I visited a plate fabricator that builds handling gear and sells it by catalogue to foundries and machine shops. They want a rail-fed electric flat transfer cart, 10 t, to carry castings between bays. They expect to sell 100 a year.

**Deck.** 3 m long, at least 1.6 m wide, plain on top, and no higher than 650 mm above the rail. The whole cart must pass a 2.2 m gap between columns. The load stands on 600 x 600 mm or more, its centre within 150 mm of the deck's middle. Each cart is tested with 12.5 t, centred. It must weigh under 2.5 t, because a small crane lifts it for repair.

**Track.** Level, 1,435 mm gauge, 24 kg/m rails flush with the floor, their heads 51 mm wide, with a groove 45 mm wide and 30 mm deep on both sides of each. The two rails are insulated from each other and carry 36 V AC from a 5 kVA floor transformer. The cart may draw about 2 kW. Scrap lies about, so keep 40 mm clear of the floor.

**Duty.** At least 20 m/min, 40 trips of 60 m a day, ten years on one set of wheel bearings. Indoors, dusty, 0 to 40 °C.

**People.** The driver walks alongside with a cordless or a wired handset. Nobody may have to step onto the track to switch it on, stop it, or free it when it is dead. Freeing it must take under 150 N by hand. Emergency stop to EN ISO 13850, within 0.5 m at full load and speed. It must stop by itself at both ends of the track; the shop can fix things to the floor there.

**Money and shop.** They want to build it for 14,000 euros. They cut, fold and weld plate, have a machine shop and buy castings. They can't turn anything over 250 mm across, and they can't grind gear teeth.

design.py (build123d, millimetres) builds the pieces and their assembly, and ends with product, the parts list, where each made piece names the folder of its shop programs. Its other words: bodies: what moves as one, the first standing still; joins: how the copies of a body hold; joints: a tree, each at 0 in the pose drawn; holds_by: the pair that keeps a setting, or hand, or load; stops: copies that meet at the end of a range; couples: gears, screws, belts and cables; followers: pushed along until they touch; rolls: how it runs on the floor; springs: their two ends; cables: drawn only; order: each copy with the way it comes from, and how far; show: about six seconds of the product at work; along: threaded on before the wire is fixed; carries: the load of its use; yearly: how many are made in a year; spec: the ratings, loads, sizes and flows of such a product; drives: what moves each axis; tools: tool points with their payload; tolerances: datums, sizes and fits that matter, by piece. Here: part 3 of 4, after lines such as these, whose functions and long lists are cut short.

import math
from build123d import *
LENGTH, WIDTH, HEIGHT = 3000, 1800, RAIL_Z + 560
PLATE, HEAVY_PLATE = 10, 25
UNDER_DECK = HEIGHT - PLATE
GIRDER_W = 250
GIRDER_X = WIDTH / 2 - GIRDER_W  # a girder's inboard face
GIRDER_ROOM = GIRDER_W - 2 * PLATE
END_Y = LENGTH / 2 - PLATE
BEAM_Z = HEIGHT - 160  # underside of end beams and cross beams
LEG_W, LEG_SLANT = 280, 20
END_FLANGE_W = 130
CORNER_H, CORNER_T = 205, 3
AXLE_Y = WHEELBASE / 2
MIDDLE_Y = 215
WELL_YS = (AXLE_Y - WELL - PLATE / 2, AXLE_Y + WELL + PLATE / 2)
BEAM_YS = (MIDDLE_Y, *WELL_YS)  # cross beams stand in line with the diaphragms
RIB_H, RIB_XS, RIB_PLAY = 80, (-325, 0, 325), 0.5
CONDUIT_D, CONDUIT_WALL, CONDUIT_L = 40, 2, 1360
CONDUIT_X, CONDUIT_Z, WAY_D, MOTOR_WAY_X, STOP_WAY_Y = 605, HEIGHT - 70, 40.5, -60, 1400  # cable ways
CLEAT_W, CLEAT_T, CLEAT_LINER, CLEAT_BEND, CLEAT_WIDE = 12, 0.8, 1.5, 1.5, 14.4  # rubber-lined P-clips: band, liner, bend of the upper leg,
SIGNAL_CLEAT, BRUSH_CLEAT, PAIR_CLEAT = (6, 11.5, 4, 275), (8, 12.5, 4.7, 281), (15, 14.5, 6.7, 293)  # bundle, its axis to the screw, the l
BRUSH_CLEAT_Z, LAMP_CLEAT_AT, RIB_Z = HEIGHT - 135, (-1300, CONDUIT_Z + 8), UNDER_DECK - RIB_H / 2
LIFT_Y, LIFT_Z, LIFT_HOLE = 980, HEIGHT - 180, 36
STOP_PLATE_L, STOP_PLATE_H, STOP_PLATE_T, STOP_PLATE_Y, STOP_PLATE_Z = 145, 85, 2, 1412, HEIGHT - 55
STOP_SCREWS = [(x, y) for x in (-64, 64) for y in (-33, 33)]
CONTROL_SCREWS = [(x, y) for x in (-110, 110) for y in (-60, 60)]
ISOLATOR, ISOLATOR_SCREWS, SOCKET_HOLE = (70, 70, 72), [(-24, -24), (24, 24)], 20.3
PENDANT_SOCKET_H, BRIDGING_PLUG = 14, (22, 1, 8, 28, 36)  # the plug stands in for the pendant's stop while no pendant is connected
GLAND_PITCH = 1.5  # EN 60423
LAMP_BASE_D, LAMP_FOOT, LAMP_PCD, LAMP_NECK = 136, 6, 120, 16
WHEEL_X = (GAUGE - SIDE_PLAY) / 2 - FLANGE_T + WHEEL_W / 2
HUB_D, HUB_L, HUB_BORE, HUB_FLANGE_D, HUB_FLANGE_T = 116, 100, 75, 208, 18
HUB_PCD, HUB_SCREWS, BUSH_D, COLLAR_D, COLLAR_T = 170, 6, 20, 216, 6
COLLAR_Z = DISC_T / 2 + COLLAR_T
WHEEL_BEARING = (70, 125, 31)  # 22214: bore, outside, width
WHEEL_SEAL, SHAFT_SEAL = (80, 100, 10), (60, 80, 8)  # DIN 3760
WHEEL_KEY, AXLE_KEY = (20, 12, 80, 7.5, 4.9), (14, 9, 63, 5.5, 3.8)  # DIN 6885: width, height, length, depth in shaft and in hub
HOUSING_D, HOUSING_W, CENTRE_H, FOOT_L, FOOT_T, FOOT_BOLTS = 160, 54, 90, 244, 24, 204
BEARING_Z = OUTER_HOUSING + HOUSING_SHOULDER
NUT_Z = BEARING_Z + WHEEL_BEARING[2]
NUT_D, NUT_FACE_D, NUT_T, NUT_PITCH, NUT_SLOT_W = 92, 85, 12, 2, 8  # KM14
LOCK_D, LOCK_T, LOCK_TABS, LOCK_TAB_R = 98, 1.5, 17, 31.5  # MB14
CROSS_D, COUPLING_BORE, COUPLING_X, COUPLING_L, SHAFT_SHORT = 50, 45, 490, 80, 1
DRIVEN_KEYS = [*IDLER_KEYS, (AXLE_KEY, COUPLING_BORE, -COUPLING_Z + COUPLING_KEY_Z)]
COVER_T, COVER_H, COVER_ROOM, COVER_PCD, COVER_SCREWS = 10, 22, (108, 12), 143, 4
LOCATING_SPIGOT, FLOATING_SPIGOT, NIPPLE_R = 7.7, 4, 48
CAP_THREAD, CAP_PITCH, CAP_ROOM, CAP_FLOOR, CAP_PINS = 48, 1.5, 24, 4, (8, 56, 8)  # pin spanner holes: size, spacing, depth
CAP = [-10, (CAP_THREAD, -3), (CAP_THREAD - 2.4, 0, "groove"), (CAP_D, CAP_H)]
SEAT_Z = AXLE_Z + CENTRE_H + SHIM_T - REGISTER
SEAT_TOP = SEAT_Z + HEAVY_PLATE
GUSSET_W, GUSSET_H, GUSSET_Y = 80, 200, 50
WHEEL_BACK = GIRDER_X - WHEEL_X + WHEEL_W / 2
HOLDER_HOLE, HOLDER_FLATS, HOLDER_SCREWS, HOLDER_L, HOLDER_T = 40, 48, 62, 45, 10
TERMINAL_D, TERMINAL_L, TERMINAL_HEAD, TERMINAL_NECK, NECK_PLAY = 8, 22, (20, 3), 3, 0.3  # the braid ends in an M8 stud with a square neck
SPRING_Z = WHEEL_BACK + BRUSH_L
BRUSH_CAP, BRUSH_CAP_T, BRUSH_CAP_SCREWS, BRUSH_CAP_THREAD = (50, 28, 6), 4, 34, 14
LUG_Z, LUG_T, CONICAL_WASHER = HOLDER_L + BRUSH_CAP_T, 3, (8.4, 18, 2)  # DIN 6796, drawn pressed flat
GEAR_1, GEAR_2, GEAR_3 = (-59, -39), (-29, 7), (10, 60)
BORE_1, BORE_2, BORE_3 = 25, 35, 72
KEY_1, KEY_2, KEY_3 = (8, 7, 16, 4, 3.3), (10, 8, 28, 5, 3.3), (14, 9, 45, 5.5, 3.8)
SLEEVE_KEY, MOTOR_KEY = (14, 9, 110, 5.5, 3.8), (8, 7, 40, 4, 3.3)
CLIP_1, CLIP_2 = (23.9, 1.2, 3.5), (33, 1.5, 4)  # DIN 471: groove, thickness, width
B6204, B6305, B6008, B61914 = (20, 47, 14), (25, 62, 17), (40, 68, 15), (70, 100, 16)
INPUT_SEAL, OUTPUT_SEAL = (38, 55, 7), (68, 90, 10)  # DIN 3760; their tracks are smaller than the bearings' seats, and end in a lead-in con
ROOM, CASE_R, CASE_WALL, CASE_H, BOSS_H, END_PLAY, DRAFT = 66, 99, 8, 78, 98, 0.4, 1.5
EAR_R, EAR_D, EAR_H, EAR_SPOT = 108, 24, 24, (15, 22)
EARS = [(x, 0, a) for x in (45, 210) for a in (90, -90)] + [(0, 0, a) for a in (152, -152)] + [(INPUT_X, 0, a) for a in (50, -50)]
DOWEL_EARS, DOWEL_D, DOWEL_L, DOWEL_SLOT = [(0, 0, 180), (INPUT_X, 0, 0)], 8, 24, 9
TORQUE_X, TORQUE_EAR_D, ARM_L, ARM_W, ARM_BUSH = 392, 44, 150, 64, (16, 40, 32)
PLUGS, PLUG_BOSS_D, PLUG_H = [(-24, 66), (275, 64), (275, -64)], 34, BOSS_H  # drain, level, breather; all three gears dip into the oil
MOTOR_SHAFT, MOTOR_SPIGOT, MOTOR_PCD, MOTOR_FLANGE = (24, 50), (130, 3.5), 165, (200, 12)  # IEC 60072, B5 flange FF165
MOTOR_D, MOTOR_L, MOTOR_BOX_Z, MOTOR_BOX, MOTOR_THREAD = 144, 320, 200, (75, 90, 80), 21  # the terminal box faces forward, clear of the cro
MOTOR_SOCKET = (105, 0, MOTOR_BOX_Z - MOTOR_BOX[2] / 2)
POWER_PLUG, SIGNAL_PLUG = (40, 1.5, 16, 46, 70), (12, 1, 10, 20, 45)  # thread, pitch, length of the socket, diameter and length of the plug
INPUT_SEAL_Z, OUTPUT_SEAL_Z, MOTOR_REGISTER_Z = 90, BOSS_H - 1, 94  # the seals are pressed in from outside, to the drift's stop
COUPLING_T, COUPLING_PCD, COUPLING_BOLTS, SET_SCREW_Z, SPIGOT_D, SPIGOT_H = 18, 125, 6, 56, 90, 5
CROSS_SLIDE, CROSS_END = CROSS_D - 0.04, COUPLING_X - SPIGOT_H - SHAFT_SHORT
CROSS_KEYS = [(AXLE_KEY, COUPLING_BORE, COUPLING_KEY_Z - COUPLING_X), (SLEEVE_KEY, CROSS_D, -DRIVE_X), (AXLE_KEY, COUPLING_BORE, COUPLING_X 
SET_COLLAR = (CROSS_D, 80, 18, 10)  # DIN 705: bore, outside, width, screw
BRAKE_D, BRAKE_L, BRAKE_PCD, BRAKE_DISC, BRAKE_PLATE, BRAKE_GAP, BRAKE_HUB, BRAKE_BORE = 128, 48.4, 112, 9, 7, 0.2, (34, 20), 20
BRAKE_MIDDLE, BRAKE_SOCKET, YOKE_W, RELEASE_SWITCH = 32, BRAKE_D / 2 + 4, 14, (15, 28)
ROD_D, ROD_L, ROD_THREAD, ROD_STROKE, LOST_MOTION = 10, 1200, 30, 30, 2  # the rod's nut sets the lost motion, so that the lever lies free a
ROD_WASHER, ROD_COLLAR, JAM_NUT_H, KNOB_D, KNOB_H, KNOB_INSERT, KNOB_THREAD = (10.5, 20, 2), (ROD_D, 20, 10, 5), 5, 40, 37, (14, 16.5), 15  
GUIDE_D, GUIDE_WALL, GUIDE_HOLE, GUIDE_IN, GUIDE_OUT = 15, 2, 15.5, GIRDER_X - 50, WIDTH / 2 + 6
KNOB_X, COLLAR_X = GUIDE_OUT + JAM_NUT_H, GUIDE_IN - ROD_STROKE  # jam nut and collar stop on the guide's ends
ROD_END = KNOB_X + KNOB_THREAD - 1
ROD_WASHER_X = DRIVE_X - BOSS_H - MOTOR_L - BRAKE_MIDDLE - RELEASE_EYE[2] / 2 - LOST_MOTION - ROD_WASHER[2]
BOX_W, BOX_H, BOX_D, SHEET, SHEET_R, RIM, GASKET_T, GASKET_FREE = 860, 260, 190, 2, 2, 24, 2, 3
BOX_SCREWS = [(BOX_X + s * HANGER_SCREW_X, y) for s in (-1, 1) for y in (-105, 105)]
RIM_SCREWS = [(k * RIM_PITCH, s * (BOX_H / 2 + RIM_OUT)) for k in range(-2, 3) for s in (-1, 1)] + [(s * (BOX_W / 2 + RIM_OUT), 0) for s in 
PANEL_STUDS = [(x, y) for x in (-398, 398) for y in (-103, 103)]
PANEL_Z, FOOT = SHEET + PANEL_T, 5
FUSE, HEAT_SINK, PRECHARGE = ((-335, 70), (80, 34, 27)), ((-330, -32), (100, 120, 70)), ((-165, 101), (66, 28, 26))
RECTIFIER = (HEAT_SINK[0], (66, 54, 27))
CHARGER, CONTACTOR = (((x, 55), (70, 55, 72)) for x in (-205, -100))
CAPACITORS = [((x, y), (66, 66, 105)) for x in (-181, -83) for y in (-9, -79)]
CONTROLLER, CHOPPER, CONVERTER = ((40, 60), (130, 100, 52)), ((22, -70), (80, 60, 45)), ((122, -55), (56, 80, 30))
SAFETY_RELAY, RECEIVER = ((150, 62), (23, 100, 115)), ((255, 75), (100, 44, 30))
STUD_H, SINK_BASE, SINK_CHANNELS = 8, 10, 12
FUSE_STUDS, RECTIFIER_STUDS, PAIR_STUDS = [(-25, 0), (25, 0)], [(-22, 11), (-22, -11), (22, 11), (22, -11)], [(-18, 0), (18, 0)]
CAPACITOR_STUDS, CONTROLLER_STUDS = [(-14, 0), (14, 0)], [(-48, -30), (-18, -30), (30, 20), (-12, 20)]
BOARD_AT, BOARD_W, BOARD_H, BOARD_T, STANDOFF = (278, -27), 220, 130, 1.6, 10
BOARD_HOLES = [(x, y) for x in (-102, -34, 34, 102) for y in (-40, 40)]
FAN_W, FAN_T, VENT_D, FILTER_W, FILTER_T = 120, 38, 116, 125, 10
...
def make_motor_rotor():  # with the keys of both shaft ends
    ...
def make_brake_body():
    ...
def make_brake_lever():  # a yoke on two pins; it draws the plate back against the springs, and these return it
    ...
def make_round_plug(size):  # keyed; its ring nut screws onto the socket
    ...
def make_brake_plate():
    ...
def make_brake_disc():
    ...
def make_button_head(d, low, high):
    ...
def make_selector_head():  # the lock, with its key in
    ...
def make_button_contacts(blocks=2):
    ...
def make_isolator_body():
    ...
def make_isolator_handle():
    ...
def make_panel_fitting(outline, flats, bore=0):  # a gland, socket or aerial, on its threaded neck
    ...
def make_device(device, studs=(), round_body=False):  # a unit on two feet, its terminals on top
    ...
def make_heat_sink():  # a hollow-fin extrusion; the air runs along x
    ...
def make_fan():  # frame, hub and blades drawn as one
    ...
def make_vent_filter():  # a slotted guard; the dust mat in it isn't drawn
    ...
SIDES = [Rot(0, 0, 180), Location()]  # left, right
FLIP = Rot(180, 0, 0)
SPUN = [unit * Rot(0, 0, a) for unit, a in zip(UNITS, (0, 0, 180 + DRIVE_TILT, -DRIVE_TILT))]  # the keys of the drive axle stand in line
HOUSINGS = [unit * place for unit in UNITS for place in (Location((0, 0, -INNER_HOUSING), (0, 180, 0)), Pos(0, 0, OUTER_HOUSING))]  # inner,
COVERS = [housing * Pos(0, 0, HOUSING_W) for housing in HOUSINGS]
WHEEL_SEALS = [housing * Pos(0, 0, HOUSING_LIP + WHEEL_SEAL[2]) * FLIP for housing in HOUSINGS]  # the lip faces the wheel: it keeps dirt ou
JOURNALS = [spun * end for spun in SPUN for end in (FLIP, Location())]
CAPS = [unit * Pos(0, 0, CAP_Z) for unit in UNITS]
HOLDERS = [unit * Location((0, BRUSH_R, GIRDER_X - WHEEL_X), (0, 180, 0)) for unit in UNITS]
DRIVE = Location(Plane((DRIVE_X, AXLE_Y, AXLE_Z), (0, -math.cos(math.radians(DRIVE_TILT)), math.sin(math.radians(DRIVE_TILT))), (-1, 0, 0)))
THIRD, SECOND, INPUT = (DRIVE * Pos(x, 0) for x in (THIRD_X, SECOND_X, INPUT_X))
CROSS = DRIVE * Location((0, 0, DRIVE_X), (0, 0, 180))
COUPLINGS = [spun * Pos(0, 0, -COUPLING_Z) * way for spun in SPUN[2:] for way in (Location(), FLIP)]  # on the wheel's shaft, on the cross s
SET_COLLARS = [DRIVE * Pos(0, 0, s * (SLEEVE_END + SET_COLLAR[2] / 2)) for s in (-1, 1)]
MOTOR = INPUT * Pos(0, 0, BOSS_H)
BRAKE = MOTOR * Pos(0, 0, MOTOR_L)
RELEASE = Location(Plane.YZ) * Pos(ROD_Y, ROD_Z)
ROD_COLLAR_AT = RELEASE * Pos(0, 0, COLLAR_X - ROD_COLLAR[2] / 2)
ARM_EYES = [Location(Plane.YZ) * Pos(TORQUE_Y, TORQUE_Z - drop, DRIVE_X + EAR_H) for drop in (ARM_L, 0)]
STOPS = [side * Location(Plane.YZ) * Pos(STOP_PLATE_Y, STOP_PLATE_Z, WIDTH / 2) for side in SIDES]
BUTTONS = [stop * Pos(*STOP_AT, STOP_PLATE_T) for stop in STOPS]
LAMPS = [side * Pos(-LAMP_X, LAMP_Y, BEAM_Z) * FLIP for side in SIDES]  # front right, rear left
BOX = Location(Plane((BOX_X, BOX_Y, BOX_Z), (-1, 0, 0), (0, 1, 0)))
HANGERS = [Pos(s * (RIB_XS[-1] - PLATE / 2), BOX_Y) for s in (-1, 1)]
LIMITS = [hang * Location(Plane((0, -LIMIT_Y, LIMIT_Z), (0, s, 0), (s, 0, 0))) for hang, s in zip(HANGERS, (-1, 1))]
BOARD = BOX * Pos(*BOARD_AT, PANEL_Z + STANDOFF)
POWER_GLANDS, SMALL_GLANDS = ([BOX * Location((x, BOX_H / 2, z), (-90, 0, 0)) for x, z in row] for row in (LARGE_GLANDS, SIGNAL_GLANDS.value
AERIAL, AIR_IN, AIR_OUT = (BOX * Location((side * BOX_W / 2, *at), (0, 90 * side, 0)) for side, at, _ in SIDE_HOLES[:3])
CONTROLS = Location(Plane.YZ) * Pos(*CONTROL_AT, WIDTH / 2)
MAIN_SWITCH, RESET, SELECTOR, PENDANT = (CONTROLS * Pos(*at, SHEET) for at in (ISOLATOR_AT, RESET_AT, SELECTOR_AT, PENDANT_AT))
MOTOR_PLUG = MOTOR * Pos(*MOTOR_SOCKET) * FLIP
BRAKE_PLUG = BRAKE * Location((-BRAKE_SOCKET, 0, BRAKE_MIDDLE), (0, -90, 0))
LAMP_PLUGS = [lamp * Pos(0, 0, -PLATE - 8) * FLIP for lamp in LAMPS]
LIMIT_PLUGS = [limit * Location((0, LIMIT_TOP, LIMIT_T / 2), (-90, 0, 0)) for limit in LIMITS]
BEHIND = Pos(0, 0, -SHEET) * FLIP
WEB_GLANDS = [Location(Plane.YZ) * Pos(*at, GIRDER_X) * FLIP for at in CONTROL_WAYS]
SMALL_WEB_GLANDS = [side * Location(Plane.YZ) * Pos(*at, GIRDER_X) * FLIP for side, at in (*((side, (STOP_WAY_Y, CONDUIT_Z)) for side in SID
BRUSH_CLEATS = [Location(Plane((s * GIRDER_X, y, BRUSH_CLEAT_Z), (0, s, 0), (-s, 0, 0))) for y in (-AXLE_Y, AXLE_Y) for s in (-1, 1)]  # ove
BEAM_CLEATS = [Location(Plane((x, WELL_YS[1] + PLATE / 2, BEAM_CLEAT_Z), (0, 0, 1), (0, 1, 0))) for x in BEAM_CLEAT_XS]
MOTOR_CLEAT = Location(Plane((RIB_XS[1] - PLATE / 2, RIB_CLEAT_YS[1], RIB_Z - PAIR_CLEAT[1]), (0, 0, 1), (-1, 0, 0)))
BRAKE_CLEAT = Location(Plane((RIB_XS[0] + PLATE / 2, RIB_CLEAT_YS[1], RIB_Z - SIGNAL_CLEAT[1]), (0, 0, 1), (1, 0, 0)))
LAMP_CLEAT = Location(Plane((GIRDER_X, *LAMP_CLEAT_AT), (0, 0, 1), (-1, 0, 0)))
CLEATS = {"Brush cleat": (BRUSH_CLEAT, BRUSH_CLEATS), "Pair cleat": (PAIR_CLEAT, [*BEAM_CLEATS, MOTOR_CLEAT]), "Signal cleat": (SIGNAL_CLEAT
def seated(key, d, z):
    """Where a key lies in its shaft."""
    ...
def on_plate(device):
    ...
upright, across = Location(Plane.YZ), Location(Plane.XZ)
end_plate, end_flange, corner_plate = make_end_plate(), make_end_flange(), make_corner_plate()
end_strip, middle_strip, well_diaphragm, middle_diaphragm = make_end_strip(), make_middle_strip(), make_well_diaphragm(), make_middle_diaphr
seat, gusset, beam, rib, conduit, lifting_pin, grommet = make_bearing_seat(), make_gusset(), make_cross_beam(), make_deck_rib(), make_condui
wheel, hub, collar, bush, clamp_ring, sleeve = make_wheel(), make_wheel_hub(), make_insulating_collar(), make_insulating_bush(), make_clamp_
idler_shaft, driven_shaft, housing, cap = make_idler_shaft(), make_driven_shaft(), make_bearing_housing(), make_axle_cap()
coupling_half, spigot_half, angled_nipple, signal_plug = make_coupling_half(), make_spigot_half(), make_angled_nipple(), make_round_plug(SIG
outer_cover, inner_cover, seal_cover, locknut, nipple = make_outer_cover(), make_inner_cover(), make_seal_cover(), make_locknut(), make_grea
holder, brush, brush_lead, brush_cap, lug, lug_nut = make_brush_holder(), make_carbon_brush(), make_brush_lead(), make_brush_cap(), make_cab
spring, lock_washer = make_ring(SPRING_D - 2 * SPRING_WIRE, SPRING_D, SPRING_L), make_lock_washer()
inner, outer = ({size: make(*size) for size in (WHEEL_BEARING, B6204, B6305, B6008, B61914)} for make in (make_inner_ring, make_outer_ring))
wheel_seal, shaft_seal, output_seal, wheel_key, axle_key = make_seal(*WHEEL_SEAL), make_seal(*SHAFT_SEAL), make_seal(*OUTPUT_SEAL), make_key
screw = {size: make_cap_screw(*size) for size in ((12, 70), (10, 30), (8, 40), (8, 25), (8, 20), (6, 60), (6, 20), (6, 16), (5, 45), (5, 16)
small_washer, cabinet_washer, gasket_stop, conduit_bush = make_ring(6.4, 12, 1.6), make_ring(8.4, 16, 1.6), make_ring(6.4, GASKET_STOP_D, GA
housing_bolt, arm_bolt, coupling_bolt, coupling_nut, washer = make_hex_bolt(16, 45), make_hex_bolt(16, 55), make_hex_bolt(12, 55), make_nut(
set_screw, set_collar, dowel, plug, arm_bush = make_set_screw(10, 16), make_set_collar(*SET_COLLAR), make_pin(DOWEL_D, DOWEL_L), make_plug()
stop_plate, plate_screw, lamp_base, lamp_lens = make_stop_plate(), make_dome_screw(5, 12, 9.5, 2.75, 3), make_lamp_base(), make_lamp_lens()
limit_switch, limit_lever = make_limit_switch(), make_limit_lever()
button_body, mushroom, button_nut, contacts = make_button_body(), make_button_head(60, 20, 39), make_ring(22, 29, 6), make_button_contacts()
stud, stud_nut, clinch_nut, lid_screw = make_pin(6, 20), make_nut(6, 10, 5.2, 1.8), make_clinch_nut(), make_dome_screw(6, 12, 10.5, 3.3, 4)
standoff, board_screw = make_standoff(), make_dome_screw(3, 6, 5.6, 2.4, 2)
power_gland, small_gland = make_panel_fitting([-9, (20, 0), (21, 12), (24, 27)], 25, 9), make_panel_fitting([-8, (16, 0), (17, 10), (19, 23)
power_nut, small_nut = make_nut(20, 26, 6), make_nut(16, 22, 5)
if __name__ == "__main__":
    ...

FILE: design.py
    capacitor, contactor, vent_filter, vent_nut = make_device(CAPACITORS[0], CAPACITOR_STUDS, True), make_device(CONTACTOR, PAIR_STUDS), make_vent_filter(), make_nut(4, 7, 3.2, 1.8)
    shim, conical_washer = make_housing_shim(), make_ring(*CONICAL_WASHER)
    band, liner = ({cleat: make(cleat) for cleat, _ in CLEATS.values()} for make in (make_cleat_band, make_cleat_liner))
    shaft_ends = [(SECOND * FLIP, B6204), (SECOND, B6204), (INPUT * FLIP, B6204)]
    feet = [place * Location((s * FOOT_BOLTS / 2, CENTRE_H - FOOT_T, HOUSING_W / 2), (90, 0, 0)) for place in HOUSINGS for s in (-1, 1)]
    assembly = Compound(children=[
        Pos(0, 0, UNDER_DECK) * make_deck(),  # Deck-1
        SIDES[0] * upright * Pos(0, 0, WIDTH / 2 - PLATE) * make_outer_web(),  # Outer web-1
        upright * Pos(0, 0, WIDTH / 2 - PLATE) * make_right_outer_web(),  # Right outer web-1
        SIDES[0] * upright * Pos(0, 0, GIRDER_X) * make_inner_web(),  # Inner web-1
        upright * Pos(0, 0, GIRDER_X) * make_right_inner_web(),  # Right inner web-1
        *[side * Pos(0, LENGTH / 2) * across * end_plate for side in SIDES],  # End plate
        *[side * Pos(0, END_Y - END_FLANGE_W / 2, BEAM_Z) * end_flange for side in SIDES],  # End flange
        *[side * Pos(s * (WIDTH - LEG_W) / 2, LENGTH / 2 + CORNER_T, UNDER_DECK - CORNER_H / 2) * across * corner_plate for side in SIDES for s in (-1, 1)],  # Corner plate
        *[side * Pos(GIRDER_X + GIRDER_W / 2, 0) * end * upright * Pos(0, 0, -GIRDER_ROOM / 2) * end_strip for side in SIDES for end in SIDES],  # End strip
        *[side * upright * Pos(0, 0, GIRDER_X + PLATE) * middle_strip for side in SIDES],  # Middle strip
        *[side * Pos(GIRDER_X + GIRDER_W / 2, s * y + PLATE / 2, UNDER_DECK) * across * well_diaphragm for side in SIDES for s in (-1, 1) for y in WELL_YS],  # Well diaphragm
        *[side * Pos(GIRDER_X + GIRDER_W / 2, s * MIDDLE_Y + PLATE / 2, UNDER_DECK) * across * middle_diaphragm for side in SIDES for s in (-1, 1)],  # Middle diaphragm
        *[side * Pos(WHEEL_X, s * AXLE_Y, SEAT_Z) * seat for side in SIDES for s in (-1, 1)],  # Bearing seat
        *[side * Pos(WIDTH / 2 - PLATE, s * AXLE_Y + t * GUSSET_Y + PLATE / 2, SEAT_TOP) * across * gusset for side in SIDES for s in (-1, 1) for t in (-1, 1)],  # Gusset
        *[side * Pos(0, y) * beam for side, ys in zip(SIDES, (BEAM_YS, BEAM_YS[:-1])) for y in ys],  # Cross beam
        Pos(0, BEAM_YS[-1]) * make_rear_cross_beam(),  # Rear cross beam-1
        *[Pos(x, 0, RIB_Z) * rib for x in RIB_XS],  # Deck rib
        *[side * Pos(CONDUIT_X, 0, CONDUIT_Z + (WAY_D - CONDUIT_D) / 2) * across * conduit for side in SIDES],  # Conduit

        *[side * upright * Pos(s * LIFT_Y, LIFT_Z, WIDTH / 2) * lifting_pin for side in SIDES for s in (-1, 1)],  # Lifting pin
        ARM_EYES[1] * Pos(0, 0, -HEAVY_PLATE) * make_torque_lug(),  # Torque lug-1
        HANGERS[0] * Rot(0, 0, -90) * make_left_hanger(),  # Left hanger-1
        HANGERS[1] * Rot(0, 0, 180) * make_right_hanger(),  # Right hanger-1
        *[spun * wheel for spun in SPUN],  # Wheel
        *[spun * hub for spun in SPUN],  # Wheel hub
        *[spun * way * Pos(0, 0, -COLLAR_Z) * collar for spun in SPUN for way in (Location(), FLIP)],  # Insulating collar
        *[spun * Pos(*at) * bush for spun in SPUN for at in HUB_HOLES],  # Insulating bush
        *[spun * Pos(0, 0, COLLAR_Z) * clamp_ring for spun in SPUN],  # Clamp ring
        *[spun * Pos(*at, COLLAR_Z + PLATE) * screw[12, 70] for spun in SPUN for at in HUB_HOLES],  # Hub screw
        *[spun * idler_shaft for spun in SPUN[:2]],  # Idler shaft
        *[spun * driven_shaft for spun in SPUN[2:]],  # Driven shaft
        *[spun * seated(WHEEL_KEY, HUB_BORE, 0) * wheel_key for spun in SPUN],  # Wheel key
        *[spun * sleeve for spun in SPUN],  # Seal sleeve
        *[place * housing for place in HOUSINGS],  # Bearing housing
        *[place * wheel_seal for place in WHEEL_SEALS],  # Wheel seal
        *[place * Pos(0, 0, BEARING_Z) * inner[WHEEL_BEARING] for place in JOURNALS],  # Wheel bearing inner ring
        *[place * Pos(0, 0, BEARING_Z) * outer[WHEEL_BEARING] for place in JOURNALS],  # Wheel bearing outer ring
        *[place * Pos(0, 0, NUT_Z) * lock_washer for place in JOURNALS],  # Lock washer
        *[place * Pos(0, 0, NUT_Z + LOCK_T) * locknut for place in JOURNALS],  # Locknut
        *[place * outer_cover for place in COVERS[1::2]],  # Outer cover
        *[place * inner_cover for place in COVERS[0:4:2]],  # Inner cover
        *[place * seal_cover for place in COVERS[4::2]],  # Seal cover
        *[place * Pos(0, 0, COVER_ROOM[1] + SHAFT_SEAL[2]) * FLIP * shaft_seal for place in COVERS[4::2]],  # Shaft seal
        *[place * Pos(*at, COVER_T) * screw[8, 25] for place in COVERS for at in COVER_HOLES],  # Cover screw
        *[place * cap for place in CAPS],  # Axle cap
        *[place * Pos(0, 0, COVER_H) * nipple for place in COVERS[0:4:2]],  # Grease nipple
        *[place * Pos(NIPPLE_R, 0, COVER_H) * angled_nipple for place in COVERS[4::2]],  # Angled grease nipple
        *[place * Pos(0, 0, CAP_FLOOR) * nipple for place in CAPS],  # Grease nipple
        *[place * Location((0, CENTRE_H, HOUSING_W / 2), (-90, 0, 0)) * shim for place in HOUSINGS],  # Housing shim
        *[place * washer for place in feet],  # Washer
        *[place * Pos(0, 0, 3) * housing_bolt for place in feet],  # Housing bolt
        *[place * holder for place in HOLDERS],  # Brush holder
        *[place * Pos(*at, HOLDER_T) * small_washer for place in HOLDERS for at in circle_of(HOLDER_SCREWS, 2)],  # Holder washer
        *[place * Pos(*at, HOLDER_T + 1.6) * screw[6, 20] for place in HOLDERS for at in circle_of(HOLDER_SCREWS, 2)],  # Holder screw
        *[place * Pos(0, 0, WHEEL_BACK) * brush for place in HOLDERS],  # Carbon brush
        *[place * Pos(0, 0, SPRING_Z) * spring for place in HOLDERS],  # Brush spring
        *[place * Pos(0, 0, SPRING_Z) * brush_lead for place in HOLDERS],  # Brush lead
        *[place * Pos(0, 0, HOLDER_L) * brush_cap for place in HOLDERS],  # Brush cap
        *[place * Pos(*at, LUG_Z) * screw[5, 16] for place in HOLDERS for at in circle_of(BRUSH_CAP_SCREWS, 2)],  # Brush cap screw
        *[place * Pos(0, 0, LUG_Z) * lug for place in HOLDERS],  # Cable lug
        *[place * Pos(0, 0, LUG_Z + LUG_T) * conical_washer for place in HOLDERS],  # Conical washer
        *[place * Pos(0, 0, LUG_Z + LUG_T + CONICAL_WASHER[2]) * lug_nut for place in HOLDERS],  # Terminal nut
        CROSS * make_cross_shaft(),  # Cross shaft-1
        *[spun * seated(*DRIVEN_KEYS[-1]) * axle_key for spun in SPUN[2:]],  # Coupling key
        *[CROSS * seated(*at) * axle_key for at in CROSS_KEYS[::-2]],  # Coupling key
        CROSS * seated(*CROSS_KEYS[1]) * make_key(SLEEVE_KEY),  # Sleeve key-1
        *[place * spigot_half for place in COUPLINGS[::2]],  # Spigot half
        *[place * coupling_half for place in COUPLINGS[1::2]],  # Coupling half
        *[place * Pos(*at, COUPLING_T) * coupling_bolt for place in COUPLINGS[1::2] for at in COUPLING_HOLES],  # Coupling bolt
        *[place * Pos(*at, COUPLING_T) * coupling_nut for place in COUPLINGS[::2] for at in COUPLING_HOLES],  # Coupling nut
        *[place * Location((COUPLING_BORE / 2 - AXLE_KEY[3] + AXLE_KEY[1] + 16, 0, SET_SCREW_Z), (0, 90, 0)) * set_screw for place in COUPLINGS],  # Set screw
        *[place * Location((CROSS_SLIDE / 2 + 16, 0, 0), (0, 90, 0)) * set_screw for place in SET_COLLARS],  # Set screw
        *[place * set_collar for place in SET_COLLARS],  # Set collar
        DRIVE * FLIP * make_plain_case(),  # Plain case-1
        DRIVE * make_motor_case(),  # Motor case-1
        *[DRIVE * Pos(*on_ear(ear), -DOWEL_L / 2) * dowel for ear in DOWEL_EARS],  # Dowel
        *[DRIVE * FLIP * Pos(*on_ear(ear), EAR_SPOT[1]) * screw[8, 40] for ear in EARS],  # Case screw
        *[DRIVE * FLIP * Pos(*at, PLUG_H) * plug for at in PLUGS[:2]],  # Oil plug
        DRIVE * FLIP * Pos(*PLUGS[2], PLUG_H) * make_plug(True),  # Breather-1
        INPUT * make_input_shaft(),  # Input shaft-1
        SECOND * make_second_shaft(),  # Second shaft-1
        THIRD * make_third_shaft(),  # Third shaft-1
        DRIVE * Rot(0, 0, 180) * make_output_sleeve(),  # Output sleeve-1
        SECOND * make_first_gear(),  # First gear-1
        THIRD * make_second_gear(),  # Second gear-1
        DRIVE * make_output_gear(),  # Output gear-1
        DRIVE * make_gear_spacer(),  # Gear spacer-1
        SECOND * seated(KEY_1, BORE_1, sum(GEAR_1) / 2) * make_key(KEY_1),  # First key-1
        THIRD * seated(KEY_2, BORE_2, sum(GEAR_2) / 2) * make_key(KEY_2),  # Second key-1
        DRIVE * seated(KEY_3, BORE_3, sum(GEAR_3) / 2) * make_key(KEY_3),  # Output key-1
        SECOND * Pos(0, 0, GEAR_1[0] - CLIP_1[1] - 0.15) * make_circlip(*CLIP_1),  # First circlip-1
        THIRD * Pos(0, 0, GEAR_2[0] - CLIP_2[1] - 0.15) * make_circlip(*CLIP_2),  # Second circlip-1
        *[place * Pos(0, 0, ROOM) * inner[size] for place, size in shaft_ends],  # Small bearing inner ring
        *[place * Pos(0, 0, ROOM) * outer[size] for place, size in shaft_ends],  # Small bearing outer ring
        INPUT * Pos(0, 0, ROOM) * inner[B6008],  # Input bearing inner ring-1
        INPUT * Pos(0, 0, ROOM) * outer[B6008],  # Input bearing outer ring-1
        *[place * Pos(0, 0, ROOM) * inner[B6305] for place in (THIRD * FLIP, THIRD)],  # Third bearing inner ring
        *[place * Pos(0, 0, ROOM) * outer[B6305] for place in (THIRD * FLIP, THIRD)],  # Third bearing outer ring
        *[place * Pos(0, 0, ROOM) * inner[B61914] for place in (DRIVE * FLIP, DRIVE)],  # Output bearing inner ring
        *[place * Pos(0, 0, ROOM) * outer[B61914] for place in (DRIVE * FLIP, DRIVE)],  # Output bearing outer ring
        *[place * Pos(0, 0, OUTPUT_SEAL_Z) * FLIP * output_seal for place in (DRIVE * FLIP, DRIVE)],  # Output seal
        INPUT * Pos(0, 0, INPUT_SEAL_Z) * FLIP * make_seal(*INPUT_SEAL),  # Input seal-1
        MOTOR * make_motor_stator(),  # Motor stator-1
        MOTOR * make_motor_rotor(),  # Motor rotor-1
        *[DRIVE * Pos(*at, BOSS_H + MOTOR_FLANGE[1]) * screw[10, 30] for at in MOTOR_HOLES],  # Motor screw
        BRAKE * make_brake_body(),  # Brake body-1
        BRAKE * make_brake_plate(),  # Brake plate-1
        BRAKE * make_brake_disc(),  # Brake disc-1
        BRAKE * make_brake_lever(),  # Brake lever-1
        RELEASE * Pos(0, 0, GUIDE_IN) * make_rod_guide(),  # Rod guide-1
        RELEASE * Pos(0, 0, ROD_END - ROD_L) * make_release_rod(),  # Release rod-1
        RELEASE * Pos(0, 0, GUIDE_OUT) * make_nut(ROD_D, 16, JAM_NUT_H),  # Jam nut-1
        RELEASE * Pos(0, 0, KNOB_X) * make_knob_insert(),  # Release knob insert-1
        RELEASE * Pos(0, 0, KNOB_X) * make_knob_ball(),  # Release knob ball-1
        RELEASE * Pos(0, 0, COLLAR_X) * make_return_spring(),  # Return spring-1
        ROD_COLLAR_AT * make_set_collar(*ROD_COLLAR),  # Rod collar-1
        ROD_COLLAR_AT * Location((ROD_D / 2 + 8, 0, 0), (0, 90, 0)) * make_set_screw(ROD_COLLAR[3], 8),  # Collar screw-1
        RELEASE * Pos(0, 0, ROD_WASHER_X) * make_ring(*ROD_WASHER),  # Rod washer-1
        RELEASE * Pos(0, 0, ROD_WASHER_X) * FLIP * make_nut(ROD_D, 16, 8.4, 3),  # Rod nut-1
        MOTOR_PLUG * make_round_plug(POWER_PLUG),  # Motor plug-1
        *[place * signal_plug for place in (*LAMP_PLUGS, *LIMIT_PLUGS, BRAKE_PLUG)],  # Signal plug
        *[BRAKE * Pos(*at, BRAKE_L) * screw[6, 60] for at in circle_of(BRAKE_PCD, 3)],  # Brake screw
        ARM_EYES[0] * Location((0, ARM_L / 2, (ARM_BUSH[2] - HEAVY_PLATE) / 2), (0, 0, 90)) * make_torque_arm(),  # Torque arm-1
        *[place * arm_bush for place in ARM_EYES],  # Arm bush
        *[place * Pos(0, 0, ARM_BUSH[2]) * washer for place in ARM_EYES],  # Washer
        *[place * Pos(0, 0, ARM_BUSH[2] + 3) * arm_bolt for place in ARM_EYES],  # Arm bolt
        *[place * stop_plate for place in STOPS],  # Stop plate
        *[place * Pos(*at, STOP_PLATE_T) * plate_screw for place in STOPS for at in STOP_SCREWS],  # Plate screw
        *[place * button_body for place in BUTTONS],  # Emergency stop body
        *[place * mushroom for place in BUTTONS],  # Emergency stop head
        *[place * BEHIND * button_nut for place in BUTTONS],  # Emergency stop nut
        *[place * contacts for place in BUTTONS],  # Emergency stop contacts
        *[place * lamp_base for place in LAMPS],  # Warning lamp base
        *[place * lamp_lens for place in LAMPS],  # Warning lamp lens
        *[place * Pos(*at, LAMP_FOOT) * screw[6, 16] for place in LAMPS for at in LAMP_SCREWS],  # Lamp screw
        *[place * limit_switch for place in LIMITS],  # Limit switch
        *[place * limit_lever for place in LIMITS],  # Limit switch lever
        *[place * Pos(*at, LIMIT_T) * screw[5, 45] for place in LIMITS for at in LIMIT_SCREWS],  # Switch screw
        *[Pos(s * CONDUIT_X, t * WELL_YS[1], CONDUIT_Z) * across * grommet for t in (-1, 1) for s in (-1, 1)],  # Grommet
        *[Location((s * CONDUIT_X, t * CONDUIT_L / 2, CONDUIT_Z + (WAY_D - CONDUIT_D) / 2), (-90 * t, 0, 0)) * conduit_bush for t in (-1, 1) for s in (-1, 1)],  # Conduit bush
        Pos(MOTOR_WAY_X, WELL_YS[1], CONDUIT_Z) * across * grommet,  # Grommet-5
        *[place * power_gland for place in WEB_GLANDS],  # Web gland
        *[place * small_gland for place in SMALL_WEB_GLANDS],  # Small web gland
        *[place * band[BRUSH_CLEAT] for place in BRUSH_CLEATS],  # Brush cleat band
        *[place * liner[BRUSH_CLEAT] for place in BRUSH_CLEATS],  # Brush cleat liner
        *[place * band[PAIR_CLEAT] for place in (*BEAM_CLEATS, MOTOR_CLEAT)],  # Pair cleat band
        *[place * liner[PAIR_CLEAT] for place in (*BEAM_CLEATS, MOTOR_CLEAT)],  # Pair cleat liner
        *[place * band[SIGNAL_CLEAT] for place in (BRAKE_CLEAT, LAMP_CLEAT)],  # Signal cleat band
        *[place * liner[SIGNAL_CLEAT] for place in (BRAKE_CLEAT, LAMP_CLEAT)],  # Signal cleat liner
        *[place * Pos(cleat[1], 0, 2 * CLEAT_T + 0.2) * plate_screw for cleat, places in CLEATS.values() for place in places],  # Cleat screw
        BOX * make_cabinet(),  # Cabinet-1
        *[BOX * Pos(*at, PANEL_Z) * cabinet_washer for at in BOX_SCREWS],  # Cabinet washer
        *[BOX * Pos(*at, PANEL_Z + 1.6) * screw[8, 20] for at in BOX_SCREWS],  # Cabinet screw
        *[BOX * Pos(*at) * stud for at in PANEL_STUDS],  # Stud
        BOX * Pos(0, 0, SHEET) * make_mounting_plate(),  # Mounting plate-1
        *[BOX * Pos(*at, PANEL_Z) * stud_nut for at in PANEL_STUDS],  # Stud nut
        on_plate(FUSE) * make_device(FUSE, FUSE_STUDS),  # Main fuse-1
        on_plate(HEAT_SINK) * make_heat_sink(),  # Heat sink-1
        on_plate(RECTIFIER) * make_device(RECTIFIER, RECTIFIER_STUDS),  # Rectifier-1
        on_plate(PRECHARGE) * make_device(PRECHARGE, PAIR_STUDS),  # Precharge resistor-1
        on_plate(CHARGER) * contactor,  # Charging contactor-1
        on_plate(CONTACTOR) * contactor,  # Main contactor-1
        *[on_plate(can) * capacitor for can in CAPACITORS],  # Smoothing capacitor
        on_plate(CONTROLLER) * make_device(CONTROLLER, CONTROLLER_STUDS),  # Motor controller-1
        on_plate(CHOPPER) * make_device(CHOPPER, PAIR_STUDS),  # Braking chopper-1
        on_plate(SAFETY_RELAY) * make_device(SAFETY_RELAY),  # Safety relay-1
        on_plate(CONVERTER) * make_device(CONVERTER),  # Control supply-1
        on_plate(RECEIVER) * make_device(RECEIVER),  # Radio receiver-1
        *[BOX * Pos(*at, PANEL_Z + FOOT) * screw[5, 12] for at in PANEL_DEVICE_HOLES],  # Device screw
        *[on_plate(RECTIFIER) * Pos(*at, FOOT) * screw[5, 12] for at in SINK_HOLES],  # Device screw
        *[BOX * Pos(*at, PANEL_Z) * standoff for at in PANEL_BOARD_HOLES],  # Standoff
        BOARD * make_control_board(),  # Control board-1
        *[BOARD * Pos(*at, BOARD_T) * board_screw for at in BOARD_HOLES],  # Board screw
        *[place * power_gland for place in POWER_GLANDS],  # Power gland
        *[place * BEHIND * power_nut for place in POWER_GLANDS],  # Power gland nut
        *[place * small_gland for place in SMALL_GLANDS],  # Signal gland
        *[place * BEHIND * small_nut for place in SMALL_GLANDS],  # Signal gland nut
        AIR_IN * BEHIND * make_fan(),  # Cabinet fan-1
        *[place * vent_filter for place in (AIR_IN, AIR_OUT)],  # Vent filter
        *[AIR_IN * Pos(*at, FILTER_T) * screw[4, 55] for at in FAN_SCREWS],  # Fan screw
        *[AIR_OUT * Pos(*at, FILTER_T) * screw[4, 20] for at in FAN_SCREWS],  # Filter screw
        *[place * BEHIND * Pos(*at, z) * vent_nut for place, z in ((AIR_IN, FAN_T), (AIR_OUT, 0)) for at in FAN_SCREWS],  # Vent nut
        CONTROLS * make_control_plate(),  # Control plate-1
        MAIN_SWITCH * make_isolator_body(),  # Main switch body-1
        MAIN_SWITCH * make_isolator_handle(),  # Main switch handle-1
        *[MAIN_SWITCH * Pos(*at, 3) * plate_screw for at in ISOLATOR_SCREWS],  # Plate screw
        *[CONTROLS * Pos(*at, SHEET) * plate_screw for at in CONTROL_SCREWS],  # Plate screw
        RESET * button_body,  # Reset button body-1
        RESET * make_button_head(22, 12, 15),  # Reset button head-1
        RESET * BEHIND * button_nut,  # Reset button nut-1
        RESET * contacts,  # Reset button contacts-1
        SELECTOR * button_body,  # Station selector body-1
        SELECTOR * make_selector_head(),  # Station selector head-1
        SELECTOR * BEHIND * button_nut,  # Station selector nut-1
        SELECTOR * make_button_contacts(3),  # Station selector contacts-1
        PENDANT * make_panel_fitting([-16, (20, 0), (BRIDGING_PLUG[0], PENDANT_SOCKET_H)], 25),  # Pendant socket-1
        PENDANT * BEHIND * power_nut,  # Pendant socket nut-1
        PENDANT * Pos(0, 0, PENDANT_SOCKET_H - BRIDGING_PLUG[2]) * make_round_plug(BRIDGING_PLUG),  # Bridging plug-1
        AERIAL * make_panel_fitting([-10, (12, 0), (14, 30), (9, 110)], 17),  # Aerial-1
        AERIAL * BEHIND * make_nut(12, 15, 3),  # Aerial nut-1
        *[BOX * Pos(*at, BOX_D - SHEET) * FLIP * clinch_nut for at in RIM_SCREWS],  # Clinch nut
        BOX * Pos(0, 0, BOX_D + GASKET_T - GASKET_FREE) * make_cover_gasket(),  # Cover gasket-1
        *[BOX * Pos(*at, BOX_D) * gasket_stop for at in RIM_SCREWS],  # Gasket stop
        BOX * Pos(0, 0, BOX_D + GASKET_T) * make_cabinet_cover(),  # Cabinet cover-1
        *[BOX * Pos(*at, BOX_D + GASKET_T + SHEET) * lid_screw for at in RIM_SCREWS],  # Lid screw
    ])


# ---- The product
YELLOW, DARK, BLUE, GREY = "#f9b214 paint", "#a87d1c paint", "#2f6488 paint", "light grey paint"
MILD, C45, ALLOY, GEAR_STEEL, LAMINATE = "mild steel S235", "steel C45", "alloy steel 42CrMo4", "case-hardening steel 16MnCr5", "phenolic laminate"
STAINLESS = "stainless steel 304"


def made(material, finish, *names, **more):
    return {name: {"folder": name.lower().replace(" ", "_"), "material": material, "finish": finish, **more} for name in names}


def bought(name, material, finish, grams, **more):
    return {"bought": name, "material": material, "finish": finish, "grams": grams, **more}


def thread(male, d, pitch, z0, z1, at=(0, 0)):
    return {"male": male, "d": d, "pitch": pitch, "from": [*at, z0], "to": [*at, z1]}


def socket_thread(at, way):
    return {"male": True, "d": SIGNAL_PLUG[0], "pitch": SIGNAL_PLUG[1], "from": list(at), "to": list(Vector(at) + Vector(way) * SIGNAL_PLUG[2])}


def bearing(piece, name, grams):
    return {f"{piece} inner ring": bought(name, "bearing steel 100Cr6", "steel", 0.3 * grams), f"{piece} outer ring": bought(name, "bearing steel 100Cr6", "steel", 0.7 * grams)}


def set_collar_thread(bore, outside, _, screw):
    return {"male": False, "d": screw, "pitch": COARSE[screw], "from": [bore / 2, 0, 0], "to": [outside / 2, 0, 0]}


def p_clip(piece, band, liner):
    name = f"P-clip {CLEATS[piece][0][0]} mm, band 12 wide, rubber-lined steel, M5"
    return {f"{piece} band": bought(name, "zinc steel", "zinc steel", band), f"{piece} liner": bought(name, "rubber", "black rubber", liner, flexible=True)}


def seal(size, grams):
    return bought("rotary shaft seal %d x %d x %d, type A, nbr" % size, "rubber NBR", "black rubber", grams)


def parallel_key(key):
    return {"bought": "parallel key DIN6885 A %d x %d x %d, steel C45" % key[:3], "material": C45, "finish": "bright steel"}


def button(piece, name, colour, head):
    return {f"{piece} body": bought(name, "PA6", "black plastic", 14, threads=[thread(True, 22, 1.5, -13, -0.5)]), f"{piece} head": bought(name, "PA6", colour, head),
            f"{piece} nut": bought(name, "PA6", "grey plastic", 4, threads=[thread(False, 22, 1.5, 0, 6)]), f"{piece} contacts": bought(name, "PA6", "grey plastic", 28)}


def panel_fitting(piece, name, finish, grams, d, pitch, neck, nut, *more):
    return {piece: bought(name, "PA6", finish, grams, threads=[thread(True, d, pitch, -neck, 0), *more]), f"{piece} nut": bought(name, "PA6", finish, 2, threads=[thread(False, d, pitch, 0, nut)])}


MOTOR_NAME = "DC traction motor 36 V 1.6 kW 1500 rpm 10.2 N m, permanent magnet, with suppression capacitors and an M40 power socket, flange B5"
BRAKE_NAME = "spring-applied brake 16 N m, 24 V, bore 20, 128 x 48.4, with spring-return hand release, its monitoring switch and an M12 socket"
BRUSH_NAME = "copper-graphite carbon brush 22 x 45 round, 60 A, with 10 N spring (0.4 N/mm, 60 mm free) and a braided lead brazed into a square-necked M8 terminal stud"
KNOB_NAME = "ball knob with brass insert DIN 319 E40, M10, black"
LIMIT_NAME = "limit switch EN 50041 with adjustable roller lever, 1 NC, 24 V 3 A, IP67, M12 socket"
LAMP_NAME, ISOLATOR_NAME = "flashing LED warning lamp with sounder, red, 24 V 6 W, M12 socket", "main switch, lockable rotary isolator, 2-pole 100 A, for a 22 mm hole"
CONTACTOR_NAME = "DC contactor 150 A 48 V with a mirror contact, coil 24 V 12 W"
# Weld beads, oil, grease and the sealant between the reducer's halves aren't drawn
PIECES = {
    **made(MILD, YELLOW, "Deck", "Outer web", "Right outer web", "Inner web", "Right inner web", "End plate", "End flange", "End strip", "Middle strip", "Well diaphragm", "Middle diaphragm",
           "Bearing seat", "Gusset", "Cross beam", "Rear cross beam", "Deck rib", "Conduit", "Rod guide", "Lifting pin", "Torque lug", "Left hanger", "Right hanger"),
    **made(MILD, "white paint", "Corner plate"),
    **made(MILD, "#b9802e paint", "Stop plate", "Control plate"),
    **made(ALLOY, "#d8d5cc paint", "Wheel"),
    **made(C45, "blackened steel", "Wheel hub", "Coupling half", "Spigot half"),
    **made(C45, "steel", "Seal sleeve", "Gear spacer", "Cross shaft"),
    **made(LAMINATE, "#8a5a2b plastic", "Insulating collar", "Insulating bush", "Brush holder"),
    **made(MILD, "zinc steel", "Clamp ring"),
    **made(ALLOY, "steel", "Idler shaft", "Driven shaft", "Output sleeve"),
    **made("ductile iron", DARK, "Bearing housing"),
    **made(C45, DARK, "Inner cover", "Seal cover"),
    **made(C45, DARK, "Outer cover", threads=[thread(False, CAP_THREAD, CAP_PITCH, COVER_ROOM[1], COVER_H)]),

    **made(C45, "#38140f paint", "Axle cap", threads=[thread(True, CAP_THREAD, CAP_PITCH, CAP[0], CAP[1][1])]),
    **made("brass C260", "brass", "Brush cap"),
    **made(STAINLESS, "steel", "Housing shim", "Release rod", "Return spring"),
    **made("cast iron", BLUE, "Plain case", "Motor case"),
    **made(GEAR_STEEL, "steel", "Input shaft", "Second shaft", "Third shaft", "First gear", "Second gear", "Output gear"),
    **made(MILD, BLUE, "Torque arm"),
    **made("steel DC01", GREY, "Cabinet", "Cabinet cover"),
    **made("foam", "black foam", "Cover gasket"),
    **made("aluminium 5052-H32", "aluminium", "Mounting plate"),
    **made("FR4", "green", "Control board"),
    # Hub, cover, case, motor, brake, arm, brush cap, cleat and set screws, the housing bolts and the axle caps go in with thread lock.
    **{name: {"bought": size} for name, size in {
        "Hub screw": "ISO4762 M12x70", "Cover screw": "ISO4762 M8x25", "Cabinet screw": "ISO4762 M8x20", "Case screw": "ISO4762 M8x40", "Motor screw": "ISO4762 M10x30",
        "Brake screw": "ISO4762 M6x60", "Holder screw": "ISO4762 M6x20", "Lamp screw": "ISO4762 M6x16", "Switch screw": "ISO4762 M5x45", "Device screw": "ISO4762 M5x12",
        "Fan screw": "ISO4762 M4x55", "Filter screw": "ISO4762 M4x20", "Vent nut": "ISO10511 M4", "Coupling bolt": "ISO4017 M12x55",
        "Housing bolt": "ISO4017 M16x45", "Arm bolt": "ISO4017 M16x55", "Coupling nut": "ISO7040 M12", "Washer": "ISO7089 M16", "Holder washer": "ISO7089 M6", "Cabinet washer": "ISO7089 M8",
        "Set screw": "ISO4026 M10x16", "Dowel": "ISO2338 8x24", "Terminal nut": "ISO7040 M8", "Plate screw": "ISO7380 M5x12", "Lid screw": "ISO7380 M6x12",
        "Board screw": "ISO7045 M3x6", "Stud": "STUD M6x20", "Stud nut": "ISO7040 M6", "Clinch nut": "CLINCH M6", "Brush cap screw": "ISO4762 M5x16", "Cleat screw": "ISO7380 M5x12",
        "Jam nut": "ISO4035 M10", "Rod nut": "ISO7040 M10", "Rod washer": "ISO7089 M10", "Collar screw": "ISO4026 M5x8"}.items()},
    **bearing("Small bearing", "ball bearing 6204-2RS, 20 x 47 x 14", 105),
    **bearing("Wheel bearing", "spherical roller bearing 22214, 70 x 125 x 31, C 210 kN", 1550),
    **bearing("Input bearing", "ball bearing 6008-2RS, 40 x 68 x 15", 190),
    **bearing("Third bearing", "ball bearing 6305, 25 x 62 x 17", 230),
    **bearing("Output bearing", "ball bearing 61914, 70 x 100 x 16", 340),
    "Wheel seal": seal(WHEEL_SEAL, 62), "Shaft seal": seal(SHAFT_SEAL, 38), "Output seal": seal(OUTPUT_SEAL, 55), "Input seal": seal(INPUT_SEAL, 16),
    "Wheel key": parallel_key(WHEEL_KEY), "Coupling key": parallel_key(AXLE_KEY), "Sleeve key": parallel_key(SLEEVE_KEY),
    "First key": parallel_key(KEY_1), "Second key": parallel_key(KEY_2), "Output key": parallel_key(KEY_3),
    "First circlip": bought("shaft circlip DIN 471 25 x 1.2", "spring steel", "blackened steel", 2, flexible=True),
    "Second circlip": bought("shaft circlip DIN 471 35 x 1.5", "spring steel", "blackened steel", 4, flexible=True),
    "Locknut": bought("bearing nut KM14, M70 x 2", C45, "steel", 240, threads=[thread(False, WHEEL_BEARING[0], NUT_PITCH, 0, NUT_T)]),
    "Lock washer": bought("tab washer MB14, 70 x 98 x 1.5", "steel DC01", "steel", 32),
    "Angled grease nipple": bought("cone-head grease nipple, angled 90 degrees, M8 x 1 taper", MILD, "zinc steel", 10, threads=[thread(True, 8, 1, -5.5, 0)]),
    "Grease nipple": bought("straight cone-head grease nipple M8 x 1", MILD, "zinc steel", 4, threads=[thread(True, 8, 1, -5.5, 0)]),
    "Oil plug": bought("screw plug DIN908 M16x1.5, steel, with bonded seal", MILD, "zinc steel", 22, threads=[thread(True, 16, 1.5, -12, 0)]),
    "Breather": bought("breather plug M16x1.5", "brass C360", "brass", 40, threads=[thread(True, 16, 1.5, -12, 0)]),
    "Set collar": bought("set collar DIN 705 A 50", MILD, "zinc steel", 420, threads=[set_collar_thread(*SET_COLLAR)]),
    "Rod collar": bought("set collar DIN 705 A 10", MILD, "zinc steel", 18, threads=[set_collar_thread(*ROD_COLLAR)]),
    "Release knob insert": bought(KNOB_NAME, "brass", "brass", 11.1, threads=[thread(False, ROD_D, COARSE[ROD_D], 0, KNOB_THREAD)]),
    "Release knob ball": bought(KNOB_NAME, "phenolic plastic", "polished black plastic", 42.4),
    "Arm bush": bought("rubber-metal bush 16 x 40 x 32, with steel sleeves", MILD, "black rubber", 130),
    "Carbon brush": bought(BRUSH_NAME, "carbon graphite", "#4a4440", 70), "Brush spring": bought(BRUSH_NAME, STAINLESS, "steel", 6),
    "Brush lead": bought(BRUSH_NAME, "copper", "copper", 18.6, threads=[thread(True, TERMINAL_D, COARSE[TERMINAL_D], *(HOLDER_L - SPRING_Z + z for z in (TERMINAL_NECK, TERMINAL_L)))]),
    "Conical washer": bought("conical spring washer DIN 6796 M8, 8.4 x 18 x 2", "spring steel", "zinc steel", 3),
    "Cable lug": bought("tubular cable lug 16 mm2, M8", "copper", "tin", 12),
    "Motor stator": bought(MOTOR_NAME, "cast iron", BLUE, 19000, threads=[thread(False, 6, 1, MOTOR_L - 15, MOTOR_L, at) for at in circle_of(BRAKE_PCD, 3)]
                           + [thread(True, *POWER_PLUG[:2], MOTOR_SOCKET[2] - POWER_PLUG[2], MOTOR_SOCKET[2], MOTOR_SOCKET[:2])]),
    "Motor rotor": bought(MOTOR_NAME, C45, "steel", 11000),
    "Brake body": bought(BRAKE_NAME, MILD, "zinc steel", 1718, threads=[socket_thread((-BRAKE_SOCKET, 0, BRAKE_MIDDLE), (-1, 0, 0))]), "Brake plate": bought(BRAKE_NAME, MILD, "steel", 626),
    "Brake disc": bought(BRAKE_NAME, MILD, "black", 255), "Brake lever": bought(BRAKE_NAME, MILD, "zinc steel", 300),
    "Motor plug": bought("keyed power plug M40 x 1.5, 2 poles, 75 A, IP67", "zinc", "zinc steel", 250, threads=[thread(False, *POWER_PLUG[:2], 0, POWER_PLUG[2])]),
    "Signal plug": bought("keyed plug M12 x 1, 4 poles, 4 A, IP67", "PA6", "black plastic", 18, threads=[thread(False, *SIGNAL_PLUG[:2], 0, SIGNAL_PLUG[2])]),
    **button("Emergency stop", "emergency stop button 22 mm, 60 mm head, twist release, 2 NC, 10 A", "#7c2034 plastic", 25),
    **button("Reset button", "push button 22 mm, 1 NO, 10 A", "blue plastic", 2),
    **button("Station selector", "panel key switch 22 mm, 2 positions, maintained, 3 changeover contacts, 10 A", "black plastic", 5),
    "Warning lamp base": bought(LAMP_NAME, "ABS", "grey plastic", 300, threads=[socket_thread((0, 0, -PLATE - 8), (0, 0, -1))]), "Warning lamp lens": bought(LAMP_NAME, "PC", "#8a1e10 plastic", 120),
    "Limit switch": bought(LIMIT_NAME, "zinc", BLUE, 300, threads=[socket_thread((0, LIMIT_TOP, LIMIT_T / 2), (0, 1, 0))]), "Limit switch lever": bought(LIMIT_NAME, "zinc", "zinc steel", 40),
    "Gasket stop": bought("steel spacer ring 6.4 x 10 x 2", MILD, "zinc steel", 0.7),
    "Grommet": bought("rubber grommet 40 x 32 for a 10 mm plate", "rubber", "black rubber", 12),
    **p_clip("Brush cleat", 4.9, 0.9), **p_clip("Pair cleat", 6.6, 1.6), **p_clip("Signal cleat", 4.4, 0.7),
    "Web gland": bought("nylon cable gland M20 x 1.5, for 6 to 9 mm", "PA6", "black plastic", 13, threads=[thread(True, 20, GLAND_PITCH, -9, 0)]),
    "Small web gland": bought("nylon cable gland M16 x 1.5, for 4 to 7 mm", "PA6", "black plastic", 8, threads=[thread(True, 16, GLAND_PITCH, -8, 0)]),
    "Conduit bush": bought("push-in end bush for 40 mm conduit", "PP", "black plastic", 4),
    "Main fuse": bought("fuse 100 A 80 V in a bolt-down holder", "PBT-GF30 V0", "black plastic", 150),
    "Rectifier": bought("bridge rectifier module 150 A 400 V", "PBT-GF30 V0", "black plastic", 220),
    "Heat sink": bought("hollow-fin heat sink 100 x 120 x 70, 0.3 K/W in forced air, tapped for the bridge", "aluminium 6063-T6", "aluminium", 900,
                        threads=[thread(False, 5, COARSE[5], HEAT_SINK[1][2] - SINK_BASE + 1, HEAT_SINK[1][2], at) for at in SINK_HOLES]),
    "Precharge resistor": bought("wirewound resistor 1 ohm 100 W, 500 J pulse, in a metal case with a thermal fuse", "aluminium 6063-T6", "aluminium", 120),
    "Charging contactor": bought(CONTACTOR_NAME, "PA6-GF30 V0", "black plastic", 650), "Main contactor": bought(CONTACTOR_NAME, "PA6-GF30 V0", "black plastic", 650),
    "Smoothing capacitor": bought("electrolytic capacitor 47000 uF 80 V, 18 A ripple at 100 Hz and 85 C, screw terminals, in its clamp", "aluminium 1050-H14", "blue plastic", 520),
    "Motor controller": bought("four-quadrant DC motor controller 24 to 60 V, 60 A lasting, 150 A peak, with ramps, a key input for precharge, a brake output and a 0 to 10 V speed input",
                               "aluminium 6063-T6", "black anodised aluminium", 1100),
    "Braking chopper": bought("shunt regulator 57 V with its 2 ohm resistor, 1.6 kW for 2 s, 50 W lasting", "aluminium 6063-T6", "black anodised aluminium", 350),
    "Safety relay": bought("two-channel emergency stop relay 24 V, with cross-fault detection and monitored reset, 2 NO 6 A", "PA6 V0", "yellow plastic", 190),
    "Control supply": bought("DC-DC converter 18 to 75 V in, 24 V 150 W out, fused", "aluminium 6063-T6", "aluminium", 280),
    "Radio receiver": bought("radio remote control receiver 24 V 2 W, two stop relays, direction relays and a 0 to 10 V output, for an outside aerial", "ABS V0", "orange plastic", 150),
    "Cabinet fan": bought("axial fan 120 x 120 x 38, 24 V 6 W, 180 m3/h", "PBT-GF30 V0", "black plastic", 250),
    "Vent filter": bought("filter guard for a 120 mm fan, with dust mat", "ABS V0", "black plastic", 45),
    "Standoff": bought("brass board pillar M3 x 10, male and female", "brass C360", "brass", 2, threads=[thread(True, 3, 0.5, -6, 0), thread(False, 3, 0.5, STANDOFF - 7, STANDOFF)]),
    **panel_fitting("Power gland", "nylon cable gland M20 x 1.5 with locknut, for 6 to 9 mm", "black plastic", 13, 20, 1.5, 9, 6),
    **panel_fitting("Signal gland", "nylon cable gland M16 x 1.5 with locknut, for 4 to 7 mm", "black plastic", 8, 16, 1.5, 8, 5),
    **panel_fitting("Pendant socket", "keyed circular socket for the pendant, 9 pins, M20", "black plastic", 25, 20, 1.5, 16, 6,
                    thread(True, *BRIDGING_PLUG[:2], PENDANT_SOCKET_H - BRIDGING_PLUG[2], PENDANT_SOCKET_H)),
    "Bridging plug": bought("keyed circular plug, 9 pins, with a closed hood and a link in each stop channel", "PA6", "red plastic", 25, threads=[thread(False, *BRIDGING_PLUG[:2], 0, BRIDGING_PLUG[2])]),
    **panel_fitting("Aerial", "stub aerial 433 MHz, M12 panel mount", "black plastic", 25, 12, 1, 10, 3),
    "Main switch body": bought(ISOLATOR_NAME, "PA6-GF30 V0", "grey plastic", 380, threads=[thread(False, 5, 0.8, -SHEET - 10, -SHEET, at) for at in ISOLATOR_SCREWS]), "Main switch handle": bought(ISOLATOR_NAME, "PA6", "red plastic", 60),
}


def n(name, *numbers):
    return [f"{name}-{k}" for k in numbers or (1,)]


def lot(name, k, size):
    """The k-th lot of that many copies, counted from 0."""
    return n(name, *range(k * size + 1, (k + 1) * size + 1))


def every(name, count):
    return lot(name, 0, count)


def shaft_of(k):
    return f"{'Idler' if k < 2 else 'Driven'} shaft-{k % 2 + 1}"


def web_of(k, which):
    """The inner or outer web of girder k."""
    return n(f"Right {which} web" if k else f"{which.title()} web")


def turning(k):
    """What turns with wheel k."""
    sizes = {"Wheel": 1, "Wheel hub": 1, "Insulating collar": 2, "Insulating bush": HUB_SCREWS, "Clamp ring": 1, "Hub screw": HUB_SCREWS, "Wheel key": 1, "Seal sleeve": 1,
             "Wheel bearing inner ring": 2, "Lock washer": 2, "Locknut": 2}
    return [shaft_of(k)] + [copy for name, size in sizes.items() for copy in lot(name, k, size)]


def joined(how, these, those):
    return [[a, b, how] for a in these for b in those]


def paired(how, these, those):
    return [[a, b, how] for a, b in zip(these, those)]


CROSS_BEAMS = every("Cross beam", 5) + n("Rear cross beam")
BRUSHES = [f"{end} {side} brush" for end in ("front", "rear") for side in ("left", "right")]


def girder_welds(k):
    """MAG fillet welds of girder k."""
    inner, outer, seats, wells = web_of(k, "inner"), web_of(k, "outer"), lot("Bearing seat", k, 2), lot("Well diaphragm", k, 4)
    plates, strips = wells + lot("Middle diaphragm", k, 2), lot("End strip", k, 2) + lot("Middle strip", k, 1)
    return (joined("weld", n("Deck"), inner + outer + plates) + joined("weld", inner, plates + seats + strips + CROSS_BEAMS + every("End plate", 2) + every("End flange", 2))
            + joined("weld", outer, wells + seats + strips + lot("Gusset", k, 4) + lot("Lifting pin", k, 2) + every("End plate", 2))
            + [weld for j in (0, 1) for weld in joined("weld", seats[j:j + 1], wells[2 * j:2 * j + 2] + lot("Gusset", 2 * k + j, 2))]
            + joined("weld", lot("Conduit", k, 1), n("Cross beam", 1, 2, 4, 5)) + joined("weld", lot("End plate", k, 1), lot("End flange", k, 1) + lot("Corner plate", k, 2) + n("Deck")))


JOINS = [
    *girder_welds(0), *girder_welds(1),
    *joined("weld", n("Deck"), every("Deck rib", 3) + CROSS_BEAMS + n("Torque lug") + n("Left hanger") + n("Right hanger")),
    *joined("weld", every("Deck rib", 3), CROSS_BEAMS),
    ["Torque lug-1", "Cross beam-5", "weld"], ["Left hanger-1", "Deck rib-1", "weld"], ["Right hanger-1", "Deck rib-3", "weld"], ["Rod guide-1", "Right outer web-1", "weld"],
    *[join for k in range(4) for join in joined("press", [shaft_of(k)], lot("Wheel hub", k, 1) + lot("Wheel bearing inner ring", k, 2))],
    *paired("press", every("Driven shaft", 2), every("Spigot half", 2)), *joined("press", n("Cross shaft"), every("Coupling half", 2)),
    *paired("press", every("Wheel seal", 8), every("Bearing housing", 8)), *paired("press", every("Shaft seal", 2), every("Seal cover", 2)),
    *joined("press", n("Input shaft"), n("Small bearing inner ring", 3) + n("Input bearing inner ring")),
    *joined("press", n("Second shaft"), n("Small bearing inner ring", 1, 2) + n("First gear")),
    *joined("press", n("Third shaft"), every("Third bearing inner ring", 2) + n("Second gear")),
    *joined("press", n("Output sleeve"), every("Output bearing inner ring", 2) + n("Output gear")),
    *joined("press", n("Plain case"), n("Output seal", 1) + every("Dowel", 2)), *joined("press", n("Motor case"), n("Output seal", 2) + n("Input seal")),
    *joined("press", n("Torque arm"), every("Arm bush", 2)), *joined("press", n("Cabinet"), every("Stud", 4) + every("Clinch nut", len(RIM_SCREWS))),
    *paired("press", every("Conduit", 2) * 2, every("Conduit bush", 4)), ["Cover gasket-1", "Cabinet cover-1", "glue"],  # the foam is self-adhesive
]

# ---- Order of assembly. The frame is welded and fitted out lying on its deck, so "below" is then on top.
BELOW, REAR, RIGHT, LEFT = (0, 0, -1), (0, 1, 0), (1, 0, 0), (-1, 0, 0)


def put(copies, way=None, travel=60):
    return {"put": copies, "from": [round(v, 4) for v in way], "travel": travel} if way else {"put": copies}


def axis_of(place, local=(0, 0, 1)):
    return tuple((place * Pos(*local)).position - place.position)


def back(way):
    return tuple(-v for v in way)


def group(name, *steps):
    return {"group": name, "steps": list(steps)}


def rings(name, k):
    return n(f"{name} inner ring", k) + n(f"{name} outer ring", k)


def girder_steps(k):
    """Seats and gussets are welded to the outer web on the bench, where the torch reaches all round them."""
    out = (LEFT, RIGHT)[k]
    return [group(f"side {k + 1}", put(web_of(k, "outer")), put(lot("Bearing seat", k, 2), back(out)), put(lot("Gusset", k, 4), back(out), 100)),
            put(lot("Well diaphragm", k, 4) + lot("Middle diaphragm", k, 2), out, 300), put([f"@side {k + 1}"], out, 300),
            put(lot("End strip", k, 2) + lot("Middle strip", k, 1), BELOW, 300), put(lot("Lifting pin", k, 2), out)]
